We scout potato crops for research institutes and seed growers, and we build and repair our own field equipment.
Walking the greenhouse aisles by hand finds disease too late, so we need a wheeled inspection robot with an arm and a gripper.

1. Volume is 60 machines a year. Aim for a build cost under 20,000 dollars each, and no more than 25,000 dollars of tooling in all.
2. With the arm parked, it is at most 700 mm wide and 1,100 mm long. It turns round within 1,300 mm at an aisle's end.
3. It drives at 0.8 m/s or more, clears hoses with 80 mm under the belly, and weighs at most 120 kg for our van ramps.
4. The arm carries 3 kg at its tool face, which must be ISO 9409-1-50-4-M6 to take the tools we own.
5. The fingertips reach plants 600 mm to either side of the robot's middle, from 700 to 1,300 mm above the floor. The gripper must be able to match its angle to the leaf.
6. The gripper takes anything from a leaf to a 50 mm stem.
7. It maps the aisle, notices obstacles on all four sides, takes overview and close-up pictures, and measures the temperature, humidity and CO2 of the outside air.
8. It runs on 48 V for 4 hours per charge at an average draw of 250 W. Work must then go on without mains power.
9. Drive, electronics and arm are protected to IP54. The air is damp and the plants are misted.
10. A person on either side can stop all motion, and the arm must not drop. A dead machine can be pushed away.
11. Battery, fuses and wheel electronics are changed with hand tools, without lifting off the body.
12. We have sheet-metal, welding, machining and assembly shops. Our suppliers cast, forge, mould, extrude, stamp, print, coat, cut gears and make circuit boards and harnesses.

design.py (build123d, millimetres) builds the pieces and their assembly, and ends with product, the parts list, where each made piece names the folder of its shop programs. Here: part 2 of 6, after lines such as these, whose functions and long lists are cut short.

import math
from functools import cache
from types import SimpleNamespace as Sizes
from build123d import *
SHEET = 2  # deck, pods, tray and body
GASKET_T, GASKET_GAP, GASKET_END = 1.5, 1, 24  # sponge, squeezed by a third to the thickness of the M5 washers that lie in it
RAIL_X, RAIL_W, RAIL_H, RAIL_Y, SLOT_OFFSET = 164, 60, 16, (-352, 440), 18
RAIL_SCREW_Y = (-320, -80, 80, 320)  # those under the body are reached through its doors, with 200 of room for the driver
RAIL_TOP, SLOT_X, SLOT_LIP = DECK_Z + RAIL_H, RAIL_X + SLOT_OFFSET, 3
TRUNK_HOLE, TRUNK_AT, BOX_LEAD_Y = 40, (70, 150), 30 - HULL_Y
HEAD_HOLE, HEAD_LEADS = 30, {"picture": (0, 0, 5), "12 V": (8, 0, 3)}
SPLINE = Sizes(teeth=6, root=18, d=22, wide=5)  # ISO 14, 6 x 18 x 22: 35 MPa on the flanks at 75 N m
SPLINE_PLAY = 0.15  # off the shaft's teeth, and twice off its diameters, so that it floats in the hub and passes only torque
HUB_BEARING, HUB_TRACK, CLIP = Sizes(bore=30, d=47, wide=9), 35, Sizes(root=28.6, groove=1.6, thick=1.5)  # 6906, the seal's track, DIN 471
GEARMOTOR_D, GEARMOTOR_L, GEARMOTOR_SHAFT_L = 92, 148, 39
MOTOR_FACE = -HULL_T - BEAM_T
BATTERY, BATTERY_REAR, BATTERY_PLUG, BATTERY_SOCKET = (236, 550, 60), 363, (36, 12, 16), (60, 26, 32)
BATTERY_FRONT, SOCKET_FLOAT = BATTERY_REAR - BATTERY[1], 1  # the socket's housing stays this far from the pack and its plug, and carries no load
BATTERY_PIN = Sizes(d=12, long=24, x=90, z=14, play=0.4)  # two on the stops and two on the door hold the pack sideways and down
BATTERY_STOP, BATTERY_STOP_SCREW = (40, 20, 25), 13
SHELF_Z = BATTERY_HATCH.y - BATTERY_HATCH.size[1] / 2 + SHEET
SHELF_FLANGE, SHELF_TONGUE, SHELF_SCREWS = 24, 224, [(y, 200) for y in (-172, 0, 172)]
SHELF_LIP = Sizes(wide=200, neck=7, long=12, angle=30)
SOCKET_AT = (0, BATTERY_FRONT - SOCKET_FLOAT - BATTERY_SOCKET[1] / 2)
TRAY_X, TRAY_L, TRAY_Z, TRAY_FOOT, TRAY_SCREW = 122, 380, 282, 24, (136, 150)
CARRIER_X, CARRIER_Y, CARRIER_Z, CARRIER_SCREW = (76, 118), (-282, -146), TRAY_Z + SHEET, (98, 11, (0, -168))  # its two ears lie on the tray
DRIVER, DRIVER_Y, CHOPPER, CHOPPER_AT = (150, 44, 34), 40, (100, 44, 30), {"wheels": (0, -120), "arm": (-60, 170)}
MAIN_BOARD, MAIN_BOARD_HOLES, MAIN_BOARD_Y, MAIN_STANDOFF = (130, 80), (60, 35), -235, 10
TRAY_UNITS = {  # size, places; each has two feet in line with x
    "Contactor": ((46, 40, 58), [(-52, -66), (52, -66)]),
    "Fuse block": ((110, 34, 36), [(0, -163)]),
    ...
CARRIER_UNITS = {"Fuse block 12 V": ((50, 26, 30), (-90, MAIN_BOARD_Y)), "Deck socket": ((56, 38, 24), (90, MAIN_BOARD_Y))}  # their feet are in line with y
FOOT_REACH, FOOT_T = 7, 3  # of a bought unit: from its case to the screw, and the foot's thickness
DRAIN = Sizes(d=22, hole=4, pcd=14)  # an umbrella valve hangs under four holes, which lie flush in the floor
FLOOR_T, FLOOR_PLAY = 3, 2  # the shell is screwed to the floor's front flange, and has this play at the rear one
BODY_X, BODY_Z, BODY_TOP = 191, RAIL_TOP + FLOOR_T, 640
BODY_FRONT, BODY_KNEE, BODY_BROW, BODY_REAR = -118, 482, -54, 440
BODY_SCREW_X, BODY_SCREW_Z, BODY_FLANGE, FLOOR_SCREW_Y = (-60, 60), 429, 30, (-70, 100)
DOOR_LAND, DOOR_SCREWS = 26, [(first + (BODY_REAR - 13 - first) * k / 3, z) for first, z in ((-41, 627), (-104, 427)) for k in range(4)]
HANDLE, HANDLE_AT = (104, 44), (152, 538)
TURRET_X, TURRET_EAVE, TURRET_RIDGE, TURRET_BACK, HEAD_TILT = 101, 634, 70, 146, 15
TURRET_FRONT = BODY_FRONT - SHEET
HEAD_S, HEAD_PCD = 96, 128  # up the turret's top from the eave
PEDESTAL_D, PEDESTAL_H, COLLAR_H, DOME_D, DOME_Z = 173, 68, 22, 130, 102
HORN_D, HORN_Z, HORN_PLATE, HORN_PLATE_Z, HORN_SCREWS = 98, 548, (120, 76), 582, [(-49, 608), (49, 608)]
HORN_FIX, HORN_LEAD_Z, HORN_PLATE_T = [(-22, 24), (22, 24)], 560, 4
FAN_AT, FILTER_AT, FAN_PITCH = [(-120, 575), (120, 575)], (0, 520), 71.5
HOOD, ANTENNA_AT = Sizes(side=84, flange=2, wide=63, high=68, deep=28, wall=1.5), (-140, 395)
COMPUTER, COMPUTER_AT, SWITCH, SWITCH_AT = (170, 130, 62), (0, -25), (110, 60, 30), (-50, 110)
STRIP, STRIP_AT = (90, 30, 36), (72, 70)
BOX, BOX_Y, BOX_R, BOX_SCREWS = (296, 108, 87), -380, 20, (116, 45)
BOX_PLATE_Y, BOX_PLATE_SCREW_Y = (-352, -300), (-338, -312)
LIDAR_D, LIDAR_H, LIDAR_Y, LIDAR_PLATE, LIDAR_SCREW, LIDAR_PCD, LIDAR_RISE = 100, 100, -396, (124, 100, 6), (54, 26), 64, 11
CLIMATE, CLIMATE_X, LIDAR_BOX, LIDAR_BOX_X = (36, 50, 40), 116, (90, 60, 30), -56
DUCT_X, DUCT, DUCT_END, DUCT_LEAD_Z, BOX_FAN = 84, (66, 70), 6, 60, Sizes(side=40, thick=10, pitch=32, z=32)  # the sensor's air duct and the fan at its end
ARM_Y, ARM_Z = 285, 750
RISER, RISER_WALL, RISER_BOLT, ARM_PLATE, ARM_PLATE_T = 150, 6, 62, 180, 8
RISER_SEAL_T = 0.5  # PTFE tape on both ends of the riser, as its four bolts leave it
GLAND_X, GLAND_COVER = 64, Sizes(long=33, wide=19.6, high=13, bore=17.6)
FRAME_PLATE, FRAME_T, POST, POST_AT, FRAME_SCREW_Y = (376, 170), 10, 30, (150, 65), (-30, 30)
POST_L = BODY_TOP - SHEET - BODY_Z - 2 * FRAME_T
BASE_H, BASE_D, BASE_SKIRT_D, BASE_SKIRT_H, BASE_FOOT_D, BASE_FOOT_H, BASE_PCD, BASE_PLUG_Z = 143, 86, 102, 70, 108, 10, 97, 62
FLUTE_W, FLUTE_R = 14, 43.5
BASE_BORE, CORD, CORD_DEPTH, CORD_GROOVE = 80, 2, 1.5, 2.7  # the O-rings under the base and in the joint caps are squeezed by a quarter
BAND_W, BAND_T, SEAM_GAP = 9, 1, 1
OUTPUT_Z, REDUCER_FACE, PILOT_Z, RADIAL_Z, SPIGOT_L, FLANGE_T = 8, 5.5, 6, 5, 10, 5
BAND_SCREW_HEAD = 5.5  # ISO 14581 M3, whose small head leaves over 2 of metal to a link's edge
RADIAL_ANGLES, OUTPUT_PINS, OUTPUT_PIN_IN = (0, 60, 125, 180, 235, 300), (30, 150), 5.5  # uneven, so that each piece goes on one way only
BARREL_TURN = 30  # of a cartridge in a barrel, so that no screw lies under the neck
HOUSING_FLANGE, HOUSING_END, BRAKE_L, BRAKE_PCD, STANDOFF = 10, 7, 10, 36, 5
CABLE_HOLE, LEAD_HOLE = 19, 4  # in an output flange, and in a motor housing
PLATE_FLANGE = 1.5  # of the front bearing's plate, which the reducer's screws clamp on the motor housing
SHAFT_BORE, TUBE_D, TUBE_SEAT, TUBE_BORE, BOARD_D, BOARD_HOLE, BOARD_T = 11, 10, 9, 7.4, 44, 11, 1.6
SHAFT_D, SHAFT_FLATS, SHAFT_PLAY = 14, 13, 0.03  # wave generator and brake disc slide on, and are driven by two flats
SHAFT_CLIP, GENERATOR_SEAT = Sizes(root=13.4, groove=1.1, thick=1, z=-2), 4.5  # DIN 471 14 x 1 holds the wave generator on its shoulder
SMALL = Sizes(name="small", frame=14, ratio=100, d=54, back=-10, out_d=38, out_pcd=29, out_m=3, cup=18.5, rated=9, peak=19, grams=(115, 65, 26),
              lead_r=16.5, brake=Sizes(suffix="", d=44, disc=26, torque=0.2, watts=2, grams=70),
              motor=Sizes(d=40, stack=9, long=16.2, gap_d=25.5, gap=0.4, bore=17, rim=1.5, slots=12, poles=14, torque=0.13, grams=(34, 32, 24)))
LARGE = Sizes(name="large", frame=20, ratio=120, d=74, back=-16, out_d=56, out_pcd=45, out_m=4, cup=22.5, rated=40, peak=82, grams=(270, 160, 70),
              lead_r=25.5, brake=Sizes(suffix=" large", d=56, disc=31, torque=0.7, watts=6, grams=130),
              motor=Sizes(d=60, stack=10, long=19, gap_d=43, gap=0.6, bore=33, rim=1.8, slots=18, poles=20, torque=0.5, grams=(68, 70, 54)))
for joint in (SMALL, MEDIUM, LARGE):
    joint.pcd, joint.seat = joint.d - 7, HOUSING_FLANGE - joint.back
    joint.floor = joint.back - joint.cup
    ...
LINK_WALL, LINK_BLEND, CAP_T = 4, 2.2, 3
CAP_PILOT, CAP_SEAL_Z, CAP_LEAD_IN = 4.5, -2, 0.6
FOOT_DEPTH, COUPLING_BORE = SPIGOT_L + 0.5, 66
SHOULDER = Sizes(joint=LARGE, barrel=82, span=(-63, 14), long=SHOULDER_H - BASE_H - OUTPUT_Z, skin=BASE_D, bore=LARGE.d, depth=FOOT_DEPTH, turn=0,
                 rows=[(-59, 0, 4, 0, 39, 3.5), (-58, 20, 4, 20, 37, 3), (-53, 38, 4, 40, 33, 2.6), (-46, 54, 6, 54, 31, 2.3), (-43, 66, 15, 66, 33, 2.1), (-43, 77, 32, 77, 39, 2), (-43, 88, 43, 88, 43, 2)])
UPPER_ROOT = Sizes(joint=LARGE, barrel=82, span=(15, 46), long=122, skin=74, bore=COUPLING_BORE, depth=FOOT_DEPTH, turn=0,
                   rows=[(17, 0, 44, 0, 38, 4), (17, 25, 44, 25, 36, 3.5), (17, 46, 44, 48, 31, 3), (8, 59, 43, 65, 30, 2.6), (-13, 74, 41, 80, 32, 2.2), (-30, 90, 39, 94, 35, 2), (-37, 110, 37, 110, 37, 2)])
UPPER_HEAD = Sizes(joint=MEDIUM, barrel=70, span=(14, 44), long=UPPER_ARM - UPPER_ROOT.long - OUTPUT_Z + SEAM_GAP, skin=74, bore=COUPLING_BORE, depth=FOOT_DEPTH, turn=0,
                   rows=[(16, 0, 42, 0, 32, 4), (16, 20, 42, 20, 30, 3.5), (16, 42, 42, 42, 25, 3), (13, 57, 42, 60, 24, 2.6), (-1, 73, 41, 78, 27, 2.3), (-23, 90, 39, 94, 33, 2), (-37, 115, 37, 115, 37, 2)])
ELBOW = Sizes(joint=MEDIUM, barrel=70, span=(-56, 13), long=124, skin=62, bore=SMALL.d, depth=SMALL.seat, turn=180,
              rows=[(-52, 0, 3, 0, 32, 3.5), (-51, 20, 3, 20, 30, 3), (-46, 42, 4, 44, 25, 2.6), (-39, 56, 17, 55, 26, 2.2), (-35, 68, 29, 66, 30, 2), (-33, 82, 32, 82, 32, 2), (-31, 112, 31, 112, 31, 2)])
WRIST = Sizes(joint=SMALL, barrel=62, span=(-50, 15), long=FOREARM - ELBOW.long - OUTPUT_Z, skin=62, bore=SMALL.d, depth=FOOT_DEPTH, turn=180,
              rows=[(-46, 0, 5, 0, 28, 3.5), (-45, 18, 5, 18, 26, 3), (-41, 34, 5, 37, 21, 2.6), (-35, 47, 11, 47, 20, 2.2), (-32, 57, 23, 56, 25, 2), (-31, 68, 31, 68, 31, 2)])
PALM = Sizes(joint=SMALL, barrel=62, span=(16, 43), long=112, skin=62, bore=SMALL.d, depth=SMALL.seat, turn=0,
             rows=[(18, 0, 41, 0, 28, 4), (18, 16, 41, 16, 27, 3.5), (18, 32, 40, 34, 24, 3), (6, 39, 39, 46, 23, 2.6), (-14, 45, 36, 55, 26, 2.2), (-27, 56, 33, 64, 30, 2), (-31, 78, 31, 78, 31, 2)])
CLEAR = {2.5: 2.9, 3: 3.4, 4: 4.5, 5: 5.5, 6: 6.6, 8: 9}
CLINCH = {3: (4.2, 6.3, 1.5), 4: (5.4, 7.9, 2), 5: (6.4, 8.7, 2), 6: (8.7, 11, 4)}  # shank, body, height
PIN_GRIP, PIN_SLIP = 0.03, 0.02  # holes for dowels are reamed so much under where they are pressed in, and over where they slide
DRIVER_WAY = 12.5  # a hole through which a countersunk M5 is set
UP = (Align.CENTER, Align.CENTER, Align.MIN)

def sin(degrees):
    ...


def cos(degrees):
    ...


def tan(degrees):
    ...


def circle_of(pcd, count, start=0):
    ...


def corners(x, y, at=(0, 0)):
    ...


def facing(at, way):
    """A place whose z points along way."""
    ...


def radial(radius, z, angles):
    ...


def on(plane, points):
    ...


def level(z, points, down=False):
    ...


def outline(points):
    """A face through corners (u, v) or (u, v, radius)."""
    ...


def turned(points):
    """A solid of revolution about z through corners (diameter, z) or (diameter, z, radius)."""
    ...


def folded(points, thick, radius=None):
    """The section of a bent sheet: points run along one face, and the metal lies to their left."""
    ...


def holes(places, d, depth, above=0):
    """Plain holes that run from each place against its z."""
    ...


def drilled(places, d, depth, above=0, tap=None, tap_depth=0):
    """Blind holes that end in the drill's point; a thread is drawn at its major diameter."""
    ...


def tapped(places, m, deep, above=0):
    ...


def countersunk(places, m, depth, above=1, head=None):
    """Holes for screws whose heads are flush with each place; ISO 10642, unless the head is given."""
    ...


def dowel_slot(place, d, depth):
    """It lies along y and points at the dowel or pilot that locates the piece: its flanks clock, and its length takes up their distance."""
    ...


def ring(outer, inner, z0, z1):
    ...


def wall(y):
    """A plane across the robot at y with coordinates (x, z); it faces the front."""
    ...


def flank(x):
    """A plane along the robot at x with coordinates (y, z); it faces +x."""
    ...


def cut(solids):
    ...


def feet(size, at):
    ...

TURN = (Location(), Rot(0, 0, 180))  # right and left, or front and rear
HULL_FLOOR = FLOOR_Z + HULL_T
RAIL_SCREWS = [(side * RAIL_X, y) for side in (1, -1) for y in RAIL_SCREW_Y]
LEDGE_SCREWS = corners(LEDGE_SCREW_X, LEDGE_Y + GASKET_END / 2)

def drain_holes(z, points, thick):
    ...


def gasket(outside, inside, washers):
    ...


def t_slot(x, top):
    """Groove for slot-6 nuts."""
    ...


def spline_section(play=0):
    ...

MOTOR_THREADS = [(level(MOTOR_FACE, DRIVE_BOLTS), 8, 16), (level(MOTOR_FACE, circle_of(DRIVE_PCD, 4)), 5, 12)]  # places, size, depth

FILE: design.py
def make_gear_motor():
    z, d, pilot = MOTOR_FACE, GEARMOTOR_D, HUB_BEARING.d - 0.05
    steps = [(d, z), (d, z - 54), (d - 8, z - 54), (d - 8, z - 62), (d - 2, z - 62), (d - 2, z - 116), (d - 14, z - 116), (d - 14, z - GEARMOTOR_L, 4), (0, z - GEARMOTOR_L)]
    with BuildPart() as motor:
        add(turned([(0, z - 30), (32.1, z - 30), (32.1, z - 24), (25.1, z - 24), (25.1, z + 3), (pilot, z + 3), (pilot, z), *steps]))
        for tapping in MOTOR_THREADS:
            cut(tapped(*tapping))
        with Locations((0, d / 2 - 3, z - 90)):
            Box(34, 22, 40, align=(Align.CENTER, Align.MIN, Align.CENTER))  # terminal box
    return motor.part


def make_gear_motor_shaft():
    z, end = MOTOR_FACE, MOTOR_FACE + GEARMOTOR_SHAFT_L
    with BuildPart() as shaft:
        extrude(Pos(0, 0, z) * spline_section(SPLINE_PLAY), GEARMOTOR_SHAFT_L)
        cut(turned([(SPLINE.root - 2, end), (SPLINE.d, end - 3), (SPLINE.d, end)]))
        add(turned([(0, z - 29.95), (32, z - 29.95), (32, z - 24.05), (25, z - 24.05), (25, z + 3), (0, z + 3)]))
    return shaft.part


# ---------------------------------------------------------------- electronics tray
BOARD_POSTS = corners(*MAIN_BOARD_HOLES, (0, MAIN_BOARD_Y))
CARRIER_SCREWS = corners(*CARRIER_SCREW)
CARRIER_FEET = [(x, y + v) for size, (x, y) in CARRIER_UNITS.values() for v, _ in feet(size, (0, 0))]
TRAY_NUTS = [foot for size, places in TRAY_UNITS.values() for at in places for foot in feet(size, at)] + CARRIER_SCREWS
BATTERY_STOPS = [(side * BATTERY_PIN.x, BATTERY_FRONT - BATTERY_STOP[1] / 2) for side in (-1, 1)]
BATTERY_STOP_SCREWS = [(x + side * BATTERY_STOP_SCREW, y) for x, y in BATTERY_STOPS for side in (-1, 1)]


def shelf_screws(x):
    return [turn * place for turn in TURN for place in on(flank(x), SHELF_SCREWS)]


def make_battery_shelf():
    """It hangs between the tray's legs, which guide the battery; a lip leads the pack on, and ends short of the rear motors."""
    x, hem, front = TRAY_X - SHEET, SHELF_Z - SHELF_FLANGE, SOCKET_AT[1] - BATTERY_SOCKET[1] / 2 - 2
    knee, lip = TRAY_L / 2 + SHELF_LIP.neck, SHELF_LIP
    with BuildPart() as shelf:
        extrude(Plane.XZ * folded([(x, hem), (x, SHELF_Z), (-x, SHELF_Z), (-x, hem)], SHEET), TRAY_L / 2, both=True)
        with BuildSketch(Plane.XY.offset(SHELF_Z)):
            RectangleRounded(SHELF_TONGUE, -front, 2, align=(Align.CENTER, Align.MAX))
        extrude(amount=-SHEET)
        extrude(Plane.YZ * folded([(knee + lip.long * cos(lip.angle), SHELF_Z - lip.long * sin(lip.angle)), (knee, SHELF_Z), (0, SHELF_Z)], SHEET), lip.wide / 2, both=True)
        cut(holes(shelf_screws(x) + level(SHELF_Z, feet(BATTERY_SOCKET, SOCKET_AT)), CLINCH[4][0], SHEET))
        cut(holes(level(SHELF_Z, BATTERY_STOP_SCREWS), CLINCH[5][0], SHEET))
    return shelf.part


BATTERY_STOP_HOLES = [(level(BATTERY_STOP[2] / 2, circle_of(2 * BATTERY_STOP_SCREW, 2)), BATTERY_STOP[2]),
                      (on(wall(-BATTERY_STOP[1] / 2), [(0, BATTERY_PIN.z - BATTERY_STOP[2] / 2)]), BATTERY_STOP[1])]  # places, depth


def make_battery_stop():
    """The pack's face bears on it, and it carries a locating pin."""
    with BuildPart() as block:
        Box(*BATTERY_STOP)
        for places, deep in BATTERY_STOP_HOLES:
            cut(holes(places, CLEAR[5], deep))
    return block.part


def make_electronics_tray():
    foot, top = TRAY_X + TRAY_FOOT, TRAY_Z - SHEET
    line = [(-foot, HULL_FLOOR), (SHEET - TRAY_X, HULL_FLOOR), (SHEET - TRAY_X, top), (TRAY_X - SHEET, top), (TRAY_X - SHEET, HULL_FLOOR), (foot, HULL_FLOOR)]
    with BuildPart() as tray:
        extrude(Plane.XZ * folded(line, SHEET), TRAY_L / 2, both=True)
        with BuildSketch(Plane.YZ):
            with Locations((-90, 192), (90, 192)):
                RectangleRounded(130, 110, 15)
        extrude(amount=TRAY_X, both=True, mode=Mode.SUBTRACT)
        cut(holes(level(HULL_FLOOR + SHEET, corners(*TRAY_SCREW)), CLEAR[4], SHEET))
        cut(holes(level(TRAY_Z, TRAY_NUTS), CLINCH[4][0], SHEET))
        cut(holes(shelf_screws(TRAY_X), CLEAR[4], SHEET))
    return tray.part


def make_board_carrier():
    """It holds main board, 12 V fuses and deck socket under the deck's hatch, and comes off to let a front motor out."""
    (inner, outer), (front, back) = CARRIER_X, CARRIER_Y
    with BuildPart() as carrier:
        extrude(outline(mirrored([(outer, front, 8), (outer, back, 4), (inner, back, 4), (inner, 6 - TRAY_L / 2, 3)])), SHEET)
        cut(holes(level(SHEET, CARRIER_SCREWS), CLEAR[4], SHEET))
        cut(holes(level(SHEET, CARRIER_FEET), CLINCH[4][0], SHEET))
        cut(holes(level(SHEET, BOARD_POSTS), CLINCH[3][0], SHEET))
    return carrier.part


def make_main_board():
    with BuildPart() as board:
        with BuildSketch():
            RectangleRounded(*MAIN_BOARD, 3)
            with Locations(*corners(*MAIN_BOARD_HOLES)):
                Circle(1.6, mode=Mode.SUBTRACT)
        extrude(amount=BOARD_T)
    return board.part


# ================================================================ body
BODY_HEM = RAIL_TOP + 1
BODY_LINE = [(BODY_REAR, BODY_HEM), (BODY_REAR, BODY_TOP), (BODY_BROW, BODY_TOP), (BODY_FRONT, BODY_KNEE), (BODY_FRONT, BODY_HEM)]
BODY_SCREWS = [(x, BODY_SCREW_Z) for x in BODY_SCREW_X]
RIDGE_Z = TURRET_EAVE + (TURRET_RIDGE - TURRET_FRONT) * tan(HEAD_TILT)
HEAD = Pos(0, TURRET_FRONT, TURRET_EAVE) * Rot(HEAD_TILT, 0, 0) * Pos(0, HEAD_S, 0)
HEAD_SCREWS = circle_of(HEAD_PCD, 4, 45)
RISER_BOLTS = corners(RISER_BOLT, RISER_BOLT)
FRAME_FEET = [(side * SLOT_X, y) for side in (-1, 1) for y in FRAME_SCREW_Y]
FLOOR_SCREWS = [(side * SLOT_X, y) for side in (-1, 1) for y in FLOOR_SCREW_Y]
FRAME_WAYS = [(side * RAIL_X, RAIL_SCREW_Y[-1] - ARM_Y) for side in (-1, 1)]
RISER_PINS, RISER_PIN_OUT = circle_of(RISER - RISER_WALL, 2, 90), (7, 5)  # they stand out so far below and above
FAN_SCREWS = [corner for at in (*FAN_AT, FILTER_AT) for corner in corners(FAN_PITCH / 2, FAN_PITCH / 2, at)]
BODY_FEET = feet(COMPUTER, COMPUTER_AT) + feet(SWITCH, SWITCH_AT) + feet(STRIP, STRIP_AT) + feet(CHOPPER, CHOPPER_AT["arm"])
BODY_DRAINS = [(0, 60), (0, ARM_Y), (0, 400)]  # before, within and behind the frame's foot
FLOOR_WAYS = [p for p in LEDGE_SCREWS if p[1] > 0]  # driver holes with no rail under them, each shut by a plug
FLOOR_SEAL_Z = (BODY_HEM, RAIL_TOP + BODY_FLANGE)


def make_body_floor():
    front, rear, top = BODY_FRONT + SHEET, BODY_REAR - SHEET - FLOOR_PLAY, RAIL_TOP + BODY_FLANGE
    with BuildPart() as floor:
        extrude(Plane.YZ * folded([(front, top), (front, RAIL_TOP), (rear, RAIL_TOP), (rear, top)], FLOOR_T), BODY_X - 1, both=True)
        cut(holes(on(wall(front), BODY_SCREWS), CLINCH[4][0], FLOOR_T))
        cut(holes(level(BODY_Z, FLOOR_SCREWS + [(x, ARM_Y + y) for x, y in FRAME_FEET]), CLEAR[5], FLOOR_T))
        cut(holes(level(BODY_Z, BODY_FEET), CLINCH[4][0], FLOOR_T))
        cut(holes(level(BODY_Z, [TRUNK_AT]), TRUNK_HOLE + 12, FLOOR_T))
        cut(holes(level(BODY_Z, [(x, y) for x, y in RAIL_SCREWS + LEDGE_SCREWS if y > front]), DRIVER_WAY, FLOOR_T))
        cut(drain_holes(RAIL_TOP, BODY_DRAINS, FLOOR_T))
        cut(holes(level(BODY_Z, BODY_DRAINS), DRAIN.hole + 2, FLOOR_T - SHEET))  # leaves the thickness that the valves' stems snap through
    return floor.part


def make_body_wrap():
    with BuildPart() as wrap:
        extrude(Plane.YZ * folded(BODY_LINE, SHEET), BODY_X, both=True)
        cut(holes(on(wall(BODY_FRONT), BODY_SCREWS) + on(wall(BODY_REAR - SHEET), FAN_SCREWS), CLEAR[4], SHEET))
        cut(holes(level(BODY_TOP, [(x, ARM_Y + y) for x, y in RISER_BOLTS]), 8 + 2 * FLOOR_PLAY, SHEET))
        cut(holes(level(BODY_TOP, [(0, ARM_Y)]), 70, SHEET))
        cut(holes(level(BODY_TOP, [(x, ARM_Y + y) for x, y in RISER_PINS]), 5, SHEET))
        cut(holes(level(BODY_TOP, [(0, 0)]), 60, SHEET))
        cut(holes(level(BODY_TOP, [ANTENNA_AT]), 22.3, SHEET))
        slope = Vector(0, BODY_BROW - BODY_FRONT, BODY_TOP - BODY_KNEE)
        cut(holes([facing(Vector(0, BODY_FRONT, BODY_KNEE) + slope / 2, (0, -slope.Z, slope.Y))], 60, SHEET))
        with BuildSketch(wall(BODY_REAR)):  # air slots
            with Locations(*FAN_AT, FILTER_AT):
                with GridLocations(0, 10, 1, 6):
                    SlotOverall(58, 6)
        extrude(amount=SHEET, mode=Mode.SUBTRACT)
    return wrap.part


def body_side(inset, radius):
    """The body's side view, drawn in by inset."""
    with BuildSketch(mode=Mode.PRIVATE) as side:
        add(outline(BODY_LINE))
        if inset:
            offset(amount=-inset, kind=Kind.INTERSECTION)
        fillet(side.vertices(), radius)
    return side.face()


def make_side_frame():
    with BuildPart() as frame:
        extrude(Plane.YZ * body_side(0, 2 * SHEET), SHEET)
        extrude(Plane.YZ * body_side(DOOR_LAND + 4, 12), SHEET, mode=Mode.SUBTRACT)
        cut(holes(on(flank(SHEET), DOOR_SCREWS), CLINCH[4][0], SHEET))
    return frame.part


def make_door_gasket():
    return gasket(body_side(4, 5), body_side(DOOR_LAND - 2, 12), DOOR_SCREWS)


def make_floor_gasket():
    """Sponge, 1.5 thick, squeezed between a side of the shell and the floor's edge; the door's nuts stand in its holes."""
    front, rear, (low, high) = BODY_FRONT + SHEET, BODY_REAR - SHEET, FLOOR_SEAL_Z
    with BuildPart() as strip:
        extrude(outline([(front, low), (rear, low), (rear, high), (front, high)]), GASKET_GAP)
        cut(holes(level(GASKET_GAP, [p for p in DOOR_SCREWS if p[1] < high]), CLINCH[4][1] + 0.6, GASKET_GAP))
    return strip.part


def make_flange_gasket():
    """Sponge, 3 thick, squeezed between the shell's rear wall and the floor's flange."""
    with BuildPart() as strip:
        extrude(outline(mirrored([(BODY_X - GASKET_GAP, z) for z in FLOOR_SEAL_Z])), FLOOR_PLAY)
    return strip.part


def make_door():
    with BuildPart() as door:
        extrude(Plane.YZ * body_side(3, 5), SHEET)
        with BuildSketch(Plane.YZ):
            with Locations(HANDLE_AT):
                RectangleRounded(*HANDLE, 4)
        extrude(amount=SHEET, mode=Mode.SUBTRACT)
        cut(holes(on(flank(SHEET), DOOR_SCREWS), CLEAR[4], SHEET))
    return door.part


TURRET_LINE = [(TURRET_BACK, BODY_TOP + 1.8), (TURRET_RIDGE, RIDGE_Z), (TURRET_FRONT, TURRET_EAVE), (TURRET_FRONT, BODY_HEM)]


def make_turret():
    with BuildPart() as turret:
        extrude(Plane.YZ * folded(TURRET_LINE, SHEET), TURRET_X, both=True)
        cut(holes([HEAD * Pos(*p) for p in HEAD_SCREWS] + on(wall(TURRET_FRONT), HORN_SCREWS), CLINCH[4][0], SHEET))
        cut(holes([HEAD], 30, SHEET))
        cut(holes(on(wall(TURRET_FRONT), BODY_SCREWS), CLEAR[4], SHEET))
        cut(holes(on(wall(TURRET_FRONT), [(0, HORN_LEAD_Z)]), 10, SHEET))
    return turret.part


def make_turret_cheek():
    heel = 8
    run = heel * (BODY_BROW - BODY_FRONT) / (BODY_TOP - BODY_KNEE)
    points = [(TURRET_BACK, BODY_TOP), TURRET_LINE[0], *[(*p, 2 * SHEET) for p in TURRET_LINE[1:3]], (TURRET_FRONT, BODY_KNEE + heel), (BODY_FRONT + run, BODY_KNEE + heel), (BODY_BROW, BODY_TOP, 2 * SHEET)]
    with BuildPart() as cheek:
        extrude(Plane.YZ * outline(points), SHEET)
    return cheek.part


HORN_FIXINGS = [facing((x, 0, HORN_Z + z), (0, 1, 0)) for x, z in HORN_FIX]


def make_horn_plate():
    with BuildPart() as plate:
        with BuildSketch(Plane.XZ):
            with Locations((0, HORN_PLATE_Z)):
                RectangleRounded(*HORN_PLATE, 8)
        extrude(amount=HORN_PLATE_T)
        cut(holes(on(wall(-HORN_PLATE_T), HORN_SCREWS), CLEAR[4], HORN_PLATE_T))
        cut(holes(on(wall(-HORN_PLATE_T), [(0, HORN_LEAD_Z)]), 10, HORN_PLATE_T))
        cut(countersunk(HORN_FIXINGS, 4, HORN_PLATE_T))
    return plate.part


# ---------------------------------------------------------------- the frame that carries the arm
def make_frame_foot():
    with BuildPart() as plate:
        with BuildSketch():
            RectangleRounded(*FRAME_PLATE, 8)
            RectangleRounded(260, 110, 20, mode=Mode.SUBTRACT)
        extrude(amount=FRAME_T)
        cut(countersunk(level(0, corners(*POST_AT), down=True), 8, FRAME_T))
        cut(holes(level(FRAME_T, FRAME_FEET), CLEAR[5], FRAME_T))
        cut(holes(level(FRAME_T, FRAME_WAYS), DRIVER_WAY, FRAME_T))
    return plate.part


FRAME_PIN_HOLE, FRAME_PIN_SLOT = level(FRAME_T, RISER_PINS)
FRAME_SLOT_DEPTH = 5.5


def make_frame_head():
    with BuildPart() as plate:
        with BuildSketch():
            RectangleRounded(2 * POST_AT[0] + POST + 4, FRAME_PLATE[1], 8)
            Circle(35, mode=Mode.SUBTRACT)
            with Locations((-115, 0), (115, 0)):
                RectangleRounded(60, 70, 15, mode=Mode.SUBTRACT)
        extrude(amount=FRAME_T)
        cut(countersunk(level(FRAME_T, corners(*POST_AT)), 8, FRAME_T))
        cut(holes(level(FRAME_T, RISER_BOLTS), 8, FRAME_T))
        cut(holes([FRAME_PIN_HOLE], 3 + PIN_SLIP, FRAME_T))
        cut(dowel_slot(FRAME_PIN_SLOT, 3, FRAME_SLOT_DEPTH))
    return plate.part


POST_SIDE = [(POST / 2, POST / 2 - 1), (POST / 2 - 1, POST / 2), *[(u, v) for u, v in t_slot(0, POST / 2) if v > 7]]
POST_SECTION = [(u * cos(a) - v * sin(a), u * sin(a) + v * cos(a)) for a in range(0, 360, 90) for u, v in POST_SIDE]
POST_BORE, POST_THREAD = 6.8, 18


def make_frame_post():
    with BuildPart() as post:
        extrude(outline(POST_SECTION), POST_L)
        Hole(POST_BORE / 2)
        cut(holes([Pos(0, 0, POST_L), Rot(180, 0, 0)], 8, POST_THREAD))
    return post.part


RISER_H = ARM_Z - ARM_PLATE_T - BODY_TOP - 2 * RISER_SEAL_T
RISER_PIN_HOLES = [(level(0, RISER_PINS, down=True), 14.5 - RISER_PIN_OUT[0]), (level(RISER_H, RISER_PINS), 14.5 - RISER_PIN_OUT[1])]


def riser_section():
    with BuildSketch(mode=Mode.PRIVATE) as section:
        RectangleRounded(RISER, RISER, 2 * RISER_WALL)
        RectangleRounded(RISER - 2 * RISER_WALL, RISER - 2 * RISER_WALL, RISER_WALL, mode=Mode.SUBTRACT)
    return section.sketch


def make_riser():
    with BuildPart() as riser:
        extrude(riser_section(), RISER_H)
        for places, deep in RISER_PIN_HOLES:
            cut(drilled(places, 3 - PIN_GRIP, deep))
    return riser.part


def make_riser_seal():
    """Its ends overlap, and the dowels pierce it."""
    with BuildPart() as tape:
        extrude(riser_section(), RISER_SEAL_T)
        cut(holes(level(RISER_SEAL_T, RISER_PINS), 3, RISER_SEAL_T))
    return tape.part


BASE_BOLT_ANGLE = 30
BASE_BOLTS = circle_of(BASE_PCD, 4, BASE_BOLT_ANGLE)
BASE_PINS = circle_of(BASE_PCD, 2, 90)
BASE_PIN_HOLE, BASE_PIN_SLOT = level(0, BASE_PINS, down=True)
PLATE_PIN_HOLE, PLATE_PIN_SLOT = level(0, RISER_PINS, down=True)
BASE_PIN_DEPTH, PLATE_PIN_DEPTH = 7, RISER_PIN_OUT[1] + 0.5


def make_arm_plate():
    with BuildPart() as plate:
        with BuildSketch():
            RectangleRounded(ARM_PLATE, ARM_PLATE, 8)
            with Locations(*RISER_BOLTS):
                Circle(CLEAR[8] / 2, mode=Mode.SUBTRACT)
        extrude(amount=ARM_PLATE_T)
        cut(holes(level(ARM_PLATE_T, BASE_BOLTS), 5, ARM_PLATE_T))
        cut(holes(level(ARM_PLATE_T, BASE_PINS), 4 - PIN_GRIP, ARM_PLATE_T))
        cut(drilled([PLATE_PIN_HOLE], 3 + PIN_SLIP, PLATE_PIN_DEPTH))
        cut(dowel_slot(PLATE_PIN_SLOT, 3, PLATE_PIN_DEPTH))
        cut(holes(level(ARM_PLATE_T, [(GLAND_X, 0)]), 12, ARM_PLATE_T))
    return plate.part


def make_gland_cover():
    """A low shroud round the foot of the arm's lead."""
    size = GLAND_COVER
    with BuildPart() as cover:
        with BuildSketch():
            with Locations(((size.long - size.wide) / 2, 0)):
                SlotOverall(size.long, size.wide)
        extrude(amount=size.high)
        toe = size.long - size.wide / 2 + 0.5
        extrude(Plane.XZ * outline([(-size.wide, 0), (toe, 0), (toe, size.high, 9), (-size.wide, size.high)]), size.wide, both=True, mode=Mode.INTERSECT)
        Hole(size.bore / 2)
    return cover.part


# ---------------------------------------------------------------- camera head
PEDESTAL_WALL, PEDESTAL_FLOOR, COLLAR_SPIGOT = 3, 4, 17
HEAD_SEAL = Sizes(bore=164, cord=2, groove=2.7, z=PEDESTAL_H - 4.5)
HEAD_DRAIN = (0, PEDESTAL_WALL + 2.5 - PEDESTAL_D / 2)  # at the floor's lowest point
COLLAR_SCREWS = radial(PEDESTAL_D / 2, PEDESTAL_H - COLLAR_SPIGOT + 6, (30, 110, 190))


def make_pedestal():
    d, bore = PEDESTAL_D, PEDESTAL_D - 2 * PEDESTAL_WALL
    with BuildPart() as pedestal:
        add(turned([(HEAD_HOLE + 8, 0), (d - 4, 0), (d, 2.4), (d, PEDESTAL_H), (bore + 1.6, PEDESTAL_H), (bore, PEDESTAL_H - 2), (bore, PEDESTAL_FLOOR, 3), (HEAD_HOLE + 8, PEDESTAL_FLOOR)]))
        cut(holes(level(PEDESTAL_FLOOR, [HEAD_DRAIN]), 4, PEDESTAL_FLOOR, 3))
        with Locations(HEAD_DRAIN):
            Box(3, 8, 1.5, align=(Align.CENTER, Align.MAX, Align.MIN), mode=Mode.SUBTRACT)
        cut(holes(level(PEDESTAL_FLOOR, HEAD_SCREWS), CLEAR[4], PEDESTAL_FLOOR))
        cut(holes(COLLAR_SCREWS, CLEAR[3], PEDESTAL_WALL + 1, 1))
    return pedestal.part


def make_collar():
    z, top, spigot, lip = PEDESTAL_H, PEDESTAL_H + COLLAR_H, PEDESTAL_D - 2 * PEDESTAL_WALL - 0.6, DOME_D + 0.4
    outside = [(spigot - 1.5, z - COLLAR_SPIGOT), (spigot, z - COLLAR_SPIGOT + 1), (spigot, z), (PEDESTAL_D, z), (PEDESTAL_D, z + 2), (DOME_D + 10, top, 2)]
    inside = [(lip, top), (lip, top - 8), (DOME_D + 14, top - 8), (spigot - 12, z + 2), (spigot - 12, z - COLLAR_SPIGOT)]
    with BuildPart() as collar:
        add(turned(outside + inside))
        cut(holes(COLLAR_SCREWS, 2.3, 12))
        cut(ring(PEDESTAL_D, HEAD_SEAL.bore, HEAD_SEAL.z - HEAD_SEAL.groove / 2, HEAD_SEAL.z + HEAD_SEAL.groove / 2))
    return collar.part

def make_dome():
    r, foot = DOME_D / 2, PEDESTAL_H + COLLAR_H - 10
    with BuildPart() as dome:
        with Locations((0, 0, DOME_Z)):
            Sphere(r, arc_size1=0, align=(Align.CENTER, Align.CENTER, Align.MIN))
            Sphere(r - 2, mode=Mode.SUBTRACT)
        add(turned([(DOME_D - 4, foot), (DOME_D + 12, foot), (DOME_D + 12, foot + 2), (DOME_D, foot + 2), (DOME_D, DOME_Z), (DOME_D - 4, DOME_Z)]))
    return dome.part


PAN_Z = 50


def make_head_base():
    with BuildPart() as base:
        add(turned([(0, PEDESTAL_FLOOR), (HEAD_PCD + 14, PEDESTAL_FLOOR), (HEAD_PCD + 14, PEDESTAL_FLOOR + FOOT_T), (96, PEDESTAL_FLOOR + FOOT_T), (96, PAN_Z, 4), (30.1, PAN_Z), (30.1, PAN_Z - 20), (0, PAN_Z - 20)]))
        cut(holes(level(PEDESTAL_FLOOR + FOOT_T, HEAD_SCREWS), CLEAR[4], FOOT_T))
    return base.part


def make_head_yoke():
    with BuildPart() as yoke:
        with Locations((0, 0, DOME_Z)):
            Sphere(58)
        add(turned([(0, PAN_Z - 19.9), (30, PAN_Z - 19.9), (30, PAN_Z + 0.1), (90, PAN_Z + 0.1), (90, PAN_Z + 20), (0, PAN_Z + 20)]))
        cut(ring(200, 30, 0, PAN_Z + 0.1))
        with Locations((0, 0, DOME_Z - 44)):
            Box(40.2, 130, 130, align=UP, mode=Mode.SUBTRACT)
        with Locations((0, 0, DOME_Z)):
            Cylinder(5.05, 60, rotation=(0, 90, 0), mode=Mode.SUBTRACT)
    return yoke.part


def make_head_camera():
    with BuildPart() as camera:
        with Locations((0, 0, DOME_Z)):
            Cylinder(42, 40, rotation=(0, 90, 0))
            Cylinder(5, 59.8, rotation=(0, 90, 0))
        add(facing((0, 0, DOME_Z), (0, -1, 0)) * turned([(0, 30), (36, 30), (36, 54), (28, 54), (24, 50), (0, 52)]))
    return camera.part


# ---------------------------------------------------------------- black box and lidar
BOX_WALL, BOX_PAD = 2.5, BOX[2] + LIDAR_RISE
BOX_EARS = [(side * SLOT_X, y - BOX_Y) for side in (-1, 1) for y in BOX_PLATE_SCREW_Y]
CLIMATE_AT = Pos(CLIMATE_X, 0) * Rot(0, 0, 90)
BOX_FEET = [(CLIMATE_X, y) for y, _ in feet(CLIMATE, (0, 0))] + feet(LIDAR_BOX, (LIDAR_BOX_X, 0))
BOX_FAN_AT, BOX_FAN_SCREWS = facing((DUCT_X - DUCT_END, 0, BOX_FAN.z), (-1, 0, 0)), corners(BOX_FAN.pitch / 2, BOX_FAN.pitch / 2)
LIDAR_SCREWS = corners(*LIDAR_SCREW, (0, LIDAR_Y - BOX_Y))


def make_box_plate():
    x, y, ear_x = BOX[0] / 2, BOX[1] / 2, RAIL_X + RAIL_W / 2
    front, back = (v - BOX_Y for v in BOX_PLATE_Y)
    half = [(x, -y, BOX_R), (x, front, 3), (ear_x, front, 4), (ear_x, back, 4)]
    with BuildPart() as plate:
        extrude(outline(half + [(-p[0], *p[1:]) for p in half[::-1]]), FLOOR_T)
        cut(holes(level(FLOOR_T, BOX_EARS), CLEAR[5], FLOOR_T))
        cut(holes(level(FLOOR_T, [(u, v - BOX_Y) for u, v in RAIL_SCREWS + LEDGE_SCREWS if v < BOX_PLATE_Y[1]]), DRIVER_WAY, FLOOR_T))
        cut(holes(level(FLOOR_T, corners(*BOX_SCREWS)), CLEAR[4], FLOOR_T))
        cut(holes(level(FLOOR_T, BOX_FEET), CLINCH[4][0], FLOOR_T))
        cut(holes(level(FLOOR_T, [(0, BOX_LEAD_Y - BOX_Y)]), 20, FLOOR_T))
    return plate.part


def make_black_box():
    x, y, high = BOX
    with BuildPart() as box:
        with BuildSketch():
            RectangleRounded(x, y, BOX_R)
        extrude(amount=high)
        fillet(box.edges().group_by(Axis.Z)[-1], 10)
        with BuildPart(mode=Mode.SUBTRACT) as room:
            with BuildSketch():
                RectangleRounded(x - 2 * BOX_WALL, y - 2 * BOX_WALL, BOX_R - BOX_WALL)
            extrude(amount=high - BOX_WALL)
            fillet(room.edges().group_by(Axis.Z)[-1], 10 - BOX_WALL)
        with Locations(*corners(*BOX_SCREWS)):
            Box(11, 14, 14, align=UP)
        with Locations(*level(high - BOX_WALL + 1, [*LIDAR_SCREWS])):
            Cylinder(6, LIDAR_RISE + BOX_WALL - 1, align=UP)
        with Locations((0, LIDAR_Y - BOX_Y, high - 1)):
            Cylinder(14, LIDAR_RISE + 1, align=UP)
        # Outside air is drawn in through one vent, along a duct that shields the climate sensor from the sunlit walls, and leaves by the other
        with Locations((DUCT_X - DUCT_END, 0, 0)):
            Box(x / 2 - BOX_WALL - DUCT_X + DUCT_END, DUCT[0] + 4, DUCT[1] + 2, align=(Align.MIN, Align.CENTER, Align.MIN))
        with Locations((DUCT_X, 0, 0)):
            Box(x / 2 - BOX_WALL - DUCT_X, *DUCT, align=(Align.MIN, Align.CENTER, Align.MIN), mode=Mode.SUBTRACT)
        cut(holes([BOX_FAN_AT], BOX_FAN.side - 2, DUCT_END) + holes([BOX_FAN_AT * Pos(*p) for p in BOX_FAN_SCREWS], 2.3, DUCT_END))
        cut(holes(on(flank(DUCT_X), [(0, DUCT_LEAD_Z)]), 8, DUCT_END))
        for side in TURN:  # sunken vent panels
            with BuildSketch(Plane(side * flank(x / 2).location)):
                with Locations((0, 42)):
                    RectangleRounded(62, 62, 6)
            extrude(amount=-1, mode=Mode.SUBTRACT)
        with BuildSketch(Plane.YZ):
            with Locations((0, 42)):
                with GridLocations(10, 0, 5, 1):
                    SlotOverall(50, 3, rotation=90)
        extrude(amount=x, both=True, mode=Mode.SUBTRACT)
        cut(holes(level(0, corners(*BOX_SCREWS), down=True) + level(BOX_PAD, LIDAR_SCREWS), 5, 9))
        cut(holes(level(BOX_PAD, [(0, LIDAR_Y - BOX_Y)]), 18, 20))
    return box.part


def make_lidar_plate():
    x, y, thick = LIDAR_PLATE
    with BuildPart() as plate:
        with BuildSketch():
            RectangleRounded(x, y, 6)
            Circle(9, mode=Mode.SUBTRACT)
        extrude(amount=thick)
        cut(countersunk(level(thick, corners(*LIDAR_SCREW)) + level(0, circle_of(LIDAR_PCD, 3, 90), down=True), 4, thick))
    return plate.part


LIDAR_WINDOW = (22, 90)


def make_lidar():
    d, (low, high) = LIDAR_D, LIDAR_WINDOW
    with BuildPart() as lidar:
        add(turned([(0, 0), (d, 0, 2), (d, low), (d - 8, low), (d - 8, high), (d, high), (d, LIDAR_H, 3), (0, LIDAR_H)]))
        cut(tapped(level(0, circle_of(LIDAR_PCD, 3, 90), down=True), 4, 8))
    return lidar.part


def make_lidar_window():
    with BuildPart() as window:
        add(ring(LIDAR_D - 1, LIDAR_D - 8, *LIDAR_WINDOW))
    return window.part


# ================================================================ arm: links
def eased(rows, count):
    """Rows at even steps, on curves that pass through the given ones without overshoot."""
    steps = [(math.dist(a[:2], b[:2]) + math.dist(a[2:4], b[2:4])) / 2 for a, b in zip(rows, rows[1:])]
    rates = [[(v - u) / h for u, v in zip(a, b)] for a, b, h in zip(rows, rows[1:], steps)]
    slopes = [rates[0], *([2 * p * q / (p + q) if p * q > 0 else 0 for p, q in zip(a, b)] for a, b in zip(rates, rates[1:])), rates[-1]]
    out = []
    for i in range(count):
        s, k = i * sum(steps) / (count - 1), 0
        while k < len(steps) - 1 and s > steps[k]:
            s, k = s - steps[k], k + 1
        t, h = s / steps[k], steps[k]
        out.append([(1 + 2 * t) * (1 - t) ** 2 * a + t * (1 - t) ** 2 * h * p + t * t * (3 - 2 * t) * b + t * t * (t - 1) * h * q for a, b, p, q in zip(rows[k], rows[k + 1], slopes[k], slopes[k + 1])])
    return out


def neck_section(xa, za, xb, zb, half, full):
    middle, across = Vector((xa + xb) / 2, 0, (za + zb) / 2), Vector((xb - xa) / 2, 0, (zb - za) / 2)
    edges = []
    for side in (1, -1):
        reach = [(abs(cos(a)) ** full + abs(sin(a)) ** full) ** (-1 / full) for a in range(0, 181, 15)]
        points = [middle + across * (r * cos(15 * k)) + Vector(0, side * half * r * sin(15 * k), 0) for k, r in enumerate(reach)]
        ends = [Vector(0, way * side * half * math.pi / 12, 0) for way in (1, -1)]
        edges.append(Edge.make_spline(points, ends, parameters=list(range(13)), scale=False))
    return Wire(edges)


def neck_rows(link, wall=0):
    r = link.skin / 2
    rows = eased([*link.rows, (-r, link.long + 4, r, link.long + 4, r, 2)], 18)
    out = []
    for before, row, after in zip(rows[:1] + rows, rows, rows[1:] + rows[-1:]):
        a, b = [Vector(after[k] - before[k], after[k + 1] - before[k + 1]) for k in (0, 2)]
        rise = (after[4] - before[4]) / ((a.Y + b.Y) / 2)
        a, b = a.normalized() * wall, b.normalized() * wall
        out.append((row[0] + a.Y, row[1] - a.X, row[2] - b.Y, row[3] + b.X, row[4] - wall * math.hypot(1, rise), row[5]))
    return out


def neck(link, wall=0):
    return Solid.make_loft([neck_section(*row) for row in neck_rows(link, wall)])


def holds_motor(link):
    return link.span[0] < 0


def hinge_place(link):
    """The cartridge's place in a link casting."""
    return Plane((link.span[1] if holds_motor(link) else link.span[0] - SEAM_GAP, 0, 0), x_dir=(0, 0, 1), z_dir=(1, 0, 0)).location


def barrel_depth(link):
    """From the cartridge's z = 0 to the barrel's far face."""
    return link.span[0] - link.span[1] if holds_motor(link) else link.span[1] - link.span[0] + SEAM_GAP


def cap_opening(link):
    return link.joint.out_pcd + link.joint.out_m + 6


def cap_screws(link, z):
    return level(z, circle_of(link.barrel - 16, 3, 60))


def link_skin(link, stock=0):
    """The outer body, with stock on the faces that are milled."""
    d, far = link.barrel, barrel_depth(link)
    if holds_motor(link):
        barrel = turned([(0, far - 2), (d, far + 1, 7), (d, stock), (0, stock)])
    else:
        barrel = turned([(0, SEAM_GAP - stock), (d, SEAM_GAP - stock), (d, far - 7, 8), (d - 7, far), (d - 7 - stock, far + stock), (0, far + stock)] if stock else
                        [(0, SEAM_GAP), (d, SEAM_GAP), (d, far - 7, 8), (d - 7, far), (0, far)])
    with BuildPart(mode=Mode.PRIVATE) as skin:
        add(neck(link))
        split(bisect_by=Plane.XY.offset(link.long + stock), keep=Keep.BOTTOM)
        add(hinge_place(link) * barrel)
        fillet(skin.edges(Select.NEW), LINK_BLEND)
    return skin.part


def link_room(link, prints=0):
    """The cored room; it leaves 1.5 of stock in the bores, and runs out of each opening by prints."""
    joint, far, place = link.joint, barrel_depth(link), hinge_place(link)
    throat, wide, out = joint.d - 3, link.barrel - 2 * LINK_WALL, prints + 1
    if holds_motor(link):
        step = -joint.seat - 3
        chamber = turned([(0, far + 2), (wide, far + 4.5, 3), (wide, step - 2), (throat, step), (throat, out), (0, out)])
        kept = ring(link.barrel, 0, step, 0)
    else:
        floor, lip, opening = OUTPUT_Z + FLANGE_T - 1.5, far - LINK_WALL - 0.5, cap_opening(link) - 3
        recess = [(0, -out), (throat, -out), (throat, PILOT_Z - 2), (16, PILOT_Z - 2)]
        chamber = turned([*recess, (16, floor + 3), (wide - 1, floor + 3), (wide - 1, lip - 3.5, 2), (wide - 6, lip, 2), (opening, lip), (opening, far + out), (0, far + out)])
        kept = ring(link.barrel + 1, 0, 0, floor + 3)
    step = link.long - link.depth - 3
    with BuildPart(mode=Mode.PRIVATE) as room:
        add(neck(link, LINK_WALL))
        split(bisect_by=Plane.XY.offset(step), keep=Keep.BOTTOM)
        add(ring(link.bore - 3, 0, step, link.long + out))
        cut(place * kept)
        if not holds_motor(link):
            cut(place * ring(link.barrel - 6, 0, lip, far))
        add(place * chamber)
    return room.part


def band_screws(skin, z, turn=0):
    return radial(skin / 2 - BAND_T - 0.1, z, [turn + angle for angle in RADIAL_ANGLES])


def mouth(skin, bore, depth, turn):
    """What is cut from a tube's end at z = 0: a seat with its lead-in, the band's rebate and six radial screw holes."""
    seat = turned([(0, 1), (0, -depth), (bore, -depth), (bore, -0.4), (bore + 2.8, 1)])
    return [seat, ring(skin + 4, skin - 2 * BAND_T, -BAND_W, 1), *countersunk(band_screws(skin, -RADIAL_Z, turn), 3, (skin - bore) / 2, 0.4, BAND_SCREW_HEAD)]


def link_casting(link):
    joint, far, place = link.joint, barrel_depth(link), hinge_place(link)
    with BuildPart() as casting:
        add(link_skin(link))
        cut(link_room(link))
        machined = [Pos(0, 0, link.long) * tool for tool in mouth(link.skin, link.bore, link.depth, link.turn)]
        if holds_motor(link):
            machined += [place * tool for tool in mouth(link.barrel, joint.d, joint.seat, BARREL_TURN)]
        else:
            recess = turned([(0, 0), (joint.d + 1.5, 0), (joint.d + 1.5, PILOT_Z), (joint.out_d + 0.8, PILOT_Z), (joint.out_d, PILOT_Z + 0.4), (joint.out_d, OUTPUT_Z), (0, OUTPUT_Z)])
            wide, floor = cap_opening(link), OUTPUT_Z + FLANGE_T
            opening = turned([(0, floor), (wide, floor), (wide, far - CAP_LEAD_IN), (wide + 2 * CAP_LEAD_IN + 2, far + 1), (0, far + 1)])
            bolts = holes(output_screws(joint), CLEAR[joint.out_m], FLANGE_T + 1, 1) + output_slots(joint)
            machined += [place * tool for tool in (recess, ring(CABLE_HOLE, 0, OUTPUT_Z - 1, OUTPUT_Z + FLANGE_T + 1), opening, *bolts, *holes(cap_screws(link, far), 3, 6, 1))]
        for tool in machined:
            cut(tool)
    return casting.part


def output_screws(joint, z=OUTPUT_Z + FLANGE_T):
    return level(z, circle_of(joint.out_pcd, 6))


def output_pins(joint, z=OUTPUT_Z + FLANGE_T):
    """Two dowels, as thick as the screws, set the joint's zero and bear its peak torque."""
    return level(z, [circle_of(joint.out_pcd, 1, angle)[0] for angle in OUTPUT_PINS])


def output_slots(joint):
    """The pilot centres what is screwed to an output, so both dowels stand in radial slots."""
    places = output_pins(joint, OUTPUT_Z + FLANGE_T + 1)
    return [dowel_slot(place * Rot(0, 0, angle - 90), joint.out_m, FLANGE_T + 2) for place, angle in zip(places, OUTPUT_PINS)]


def make_shoulder():
    return link_casting(SHOULDER)


def make_upper_arm_root():
    return link_casting(UPPER_ROOT)


def make_upper_arm_head():
    return link_casting(UPPER_HEAD)


def make_elbow():
    return link_casting(ELBOW)


def make_wrist():
    return link_casting(WRIST)


def make_hand():
    return link_casting(PALM)


# ---------------------------------------------------------------- base, flanges and caps
def band_screw_length(skin, bore):
    return 8 if skin - bore <= 8 else 10


def base_profile():
    top, d = BASE_H, LARGE.d
    outside = [(BASE_FOOT_D, 0), (BASE_FOOT_D, BASE_FOOT_H - 1), (BASE_FOOT_D - 2, BASE_FOOT_H), (BASE_SKIRT_D, BASE_FOOT_H), (BASE_SKIRT_D - 2, BASE_SKIRT_H), (BASE_D, BASE_SKIRT_H + 12),
               (BASE_D, top - BAND_W), (BASE_D - 2 * BAND_T, top - BAND_W), (BASE_D - 2 * BAND_T, top)]
    inside = [(d + 0.8, top), (d, top - 0.4), (d, top - LARGE.seat), (d - 3, top - LARGE.seat), (d - 3, top - LARGE.seat - 4), (BASE_BORE, top - LARGE.seat - 4),
              (BASE_BORE, CORD_DEPTH), (BASE_BORE + 2 * CORD, CORD_DEPTH), (BASE_BORE + 2 * CORD, 0)]
    return outside + inside


BASE_SOCKET = facing((BASE_SKIRT_D / 2 - 2, 0, BASE_PLUG_Z), (1, 0, 0))
# Sockets with angled plugs: thread, spot face, and where the lead leaves
ARM_PLUG = Sizes(thread=16, seat=22, out=GLAND_X - BASE_SOCKET.position.X, drop=24)
TOOL_PLUG = Sizes(thread=8, seat=12, out=12.5, drop=14)  # IEC 61076-2-104, M8


def make_arm_base():
    with BuildPart() as base:
        add(turned(base_profile()))
        cut(countersunk(band_screws(BASE_D, BASE_H - RADIAL_Z), 3, 8, 0.4, BAND_SCREW_HEAD))
        cut(holes(level(BASE_FOOT_H, BASE_BOLTS), CLEAR[5], BASE_FOOT_H))
        for x, y in BASE_BOLTS:  # flutes for the screws
            with BuildSketch(Plane((0, 0, BASE_FOOT_H), x_dir=(0, 0, 1), z_dir=(x, y, 0)).offset(FLUTE_R)):
                RectangleRounded(BASE_SKIRT_H + 8, FLUTE_W, 2.6, align=(Align.MIN, Align.CENTER))
            extrude(amount=BASE_FOOT_D / 2 - FLUTE_R, mode=Mode.SUBTRACT)
        cut(drilled([BASE_PIN_HOLE], 4 + PIN_SLIP, BASE_PIN_DEPTH))
        cut(dowel_slot(BASE_PIN_SLOT, 4, BASE_PIN_DEPTH))
        cut(holes([BASE_SOCKET], ARM_PLUG.thread, 12))
        cut(holes([BASE_SOCKET * Pos(0, 0, 4)], ARM_PLUG.seat, 4))
    return base.part


def spigot_screws(bore, z):
    return radial(bore / 2, z, RADIAL_ANGLES)


def roll_flange_profile(joint, skin):
    d, top, pocket = joint.d - 0.04, OUTPUT_Z + SPIGOT_L, joint.out_pcd + 2 * joint.out_m + 2
    outside = [(skin - 0.8, SEAM_GAP), (skin, SEAM_GAP + 0.4), (skin, OUTPUT_Z), (d, OUTPUT_Z), (d, top - 0.5), (d - 1, top)]
    inside = [(pocket, top), (pocket, OUTPUT_Z + FLANGE_T), (CABLE_HOLE, OUTPUT_Z + FLANGE_T), (CABLE_HOLE, OUTPUT_Z), (joint.out_d, OUTPUT_Z), (joint.out_d, PILOT_Z + 0.4), (joint.out_d + 0.8, PILOT_Z), (joint.d + 1.5, PILOT_Z), (joint.d + 1.5, SEAM_GAP)]
    return outside + inside


def roll_flange(joint, skin):
    with BuildPart() as flange:
        add(turned(roll_flange_profile(joint, skin)))
        cut(holes(output_screws(joint), CLEAR[joint.out_m], FLANGE_T))
        cut(output_slots(joint))
        cut(tapped(spigot_screws(joint.d, OUTPUT_Z + RADIAL_Z), 3, 6, 0.5))
    return flange.part


def make_roll_flange_large():
    return roll_flange(LARGE, BASE_D)


def make_roll_flange_small():
    return roll_flange(SMALL, WRIST.skin)


COUPLING_L = OUTPUT_Z - SEAM_GAP


def coupling_profile():
    d, skin, bore = COUPLING_BORE - 0.04, UPPER_ROOT.skin, COUPLING_BORE - 12
    return [(bore, -SPIGOT_L), (d - 1, -SPIGOT_L), (d, 0.5 - SPIGOT_L), (d, 0), (skin, 0), (skin, COUPLING_L), (d, COUPLING_L), (d, COUPLING_L + SPIGOT_L - 0.5), (d - 1, COUPLING_L + SPIGOT_L), (bore, COUPLING_L + SPIGOT_L)]


COUPLING_SCREWS = spigot_screws(COUPLING_BORE, -RADIAL_Z) + spigot_screws(COUPLING_BORE, COUPLING_L + RADIAL_Z)


def make_coupling():
    with BuildPart() as coupling:
        add(turned(coupling_profile()))
        cut(holes(COUPLING_SCREWS, 3, 7, 0.5))
    return coupling.part


def cap_seal_bore(link):
    return round(cap_opening(link) - 2 * CORD_DEPTH)


def joint_cap(link):
    d, pilot, bore = link.barrel - 7, cap_opening(link) - 0.5, cap_seal_bore(link) - 3
    with BuildPart() as cap:
        add(turned([(0, CAP_T + 1.2), (d - 30, CAP_T + 0.8), (d - 24, CAP_T), (d, CAP_T, 0.6), (d, 0), (pilot, 0), (pilot, 0.3 - CAP_PILOT), (pilot - 0.6, -CAP_PILOT), (bore, -CAP_PILOT), (bore, 1), (0, 1.5)]))
        cut(ring(pilot + 1, cap_seal_bore(link), CAP_SEAL_Z - CORD_GROOVE / 2, CAP_SEAL_Z + CORD_GROOVE / 2))
        cut(countersunk(cap_screws(link, CAP_T), 3, CAP_T))
    return cap.part


def make_cap_large():
    return joint_cap(UPPER_ROOT)


def make_cap_medium():
    return joint_cap(UPPER_HEAD)


def make_cap_small():
    return joint_cap(PALM)


def make_band(skin):
    """Stretched over its rebate, and drawn 0.5 into it; free, it is 3 % smaller."""
    with BuildPart() as band:
        add(ring(skin, skin - 2 * BAND_T - 1, 0.1, BAND_W - 0.1))
    return band.part


# ---------------------------------------------------------------- joint cartridge
def housing_screws(joint, z):
    return level(z, circle_of(joint.pcd, 6, 30))


def motor_housing_profile(joint):
    motor, d = joint.motor, joint.d - 0.04
    bore, step = motor.d + 0.05, joint.back - HOUSING_FLANGE
    outside = [(motor.d + 4, joint.end), (motor.d + 5, joint.end + 0.5), (motor.d + 5, step), (d - 0.8, step), (d, step + 0.4), (d, joint.back)]
    inside = [(bore + 0.8, joint.back), (bore, joint.back - 0.4), (bore, joint.stack_z), (motor.d - 2, joint.stack_z), (motor.d - 2, joint.floor),
              (21, joint.floor), (21, joint.rear + 5.15), (24, joint.rear + 5.15), (24, joint.end + 0.3), (24.6, joint.end)]  # seat of a 6802 and its shim
    return outside + inside


BRAKE_SCREWS, BOARD_SCREWS = circle_of(BRAKE_PCD, 3, 30), circle_of(BRAKE_PCD, 3, 90)
BRAKE_LEAD = circle_of(BRAKE_PCD + 2, 1, 60)[0]


def lead_hole(joint):
    """Under the windings, outside the rotor."""
    return level(joint.floor, [(joint.lead_r, 0)])


def motor_housing(joint):
    with BuildPart() as housing:
        add(turned(motor_housing_profile(joint)))
        cut(tapped(housing_screws(joint, joint.back), 3, 6))
        cut(holes(level(joint.floor, BRAKE_SCREWS), 2.5, HOUSING_END))
        cut(holes(lead_hole(joint), LEAD_HOLE, HOUSING_END))
    return housing.part


def bearing_plate_profile(joint):
    """One spigot centres it in the motor housing and the other centres the reducer, which goes on over the clipped wave generator."""
    back, flange, d, motor, reducer = joint.back, joint.back + PLATE_FLANGE, joint.d - 0.2, joint.motor.d + 0.02, joint.out_d + 0.07
    outside = [(motor - 0.4, back - 1), (motor, back - 0.8), (motor, back), (d, back), (d, flange), (reducer, flange), (reducer, back + 4.6), (reducer - 0.8, back + 5)]
    return outside + [(20, back + 5), (20, back + 4.3), (21, back + 4.3), (21, back + 4), (24, back + 4), (24, back - 0.7), (24.6, back - 1)]


def bearing_plate(joint):
    with BuildPart() as plate:
        add(turned(bearing_plate_profile(joint)))
        cut(holes(housing_screws(joint, joint.back + PLATE_FLANGE), CLEAR[3], PLATE_FLANGE))
    return plate.part


def rotor_shaft_profile(joint):
    """The wave generator's thrust goes by the shoulders to the bearings: forward into the bearing plate, rearward over the shim into the brake's plate."""
    motor, hub = joint.motor, SHAFT_D - SHAFT_PLAY
    shoulder, magnets = joint.back - 1, joint.stack_z + motor.stack + 2
    seat, end, generator = motor.bore - 0.03, joint.end - BRAKE_L - 0.5, joint.back + GENERATOR_SEAT
    front = [(hub - 0.6, 0), (hub, -0.3), (hub, generator), (15.01, generator - 0.5), (15.01, shoulder), (17, shoulder), (17, shoulder - 0.5), (motor.bore + 2, shoulder - 0.5), (motor.bore + 2, magnets)]
    rear = [(seat, magnets), (seat, joint.stack_z - 2), (16.97, joint.stack_z - 2), (16.97, joint.rear + 5), (15.01, joint.rear + 5), (15.01, joint.end + 0.5), (hub, joint.end), (hub, end + 3.5), (12.97, end + 3), (12.97, end)]
    points = [(SHAFT_BORE, 0), *front, *rear, (SHAFT_BORE, end)]
    return [p for p, before in zip(points, [None] + points) if p != before]
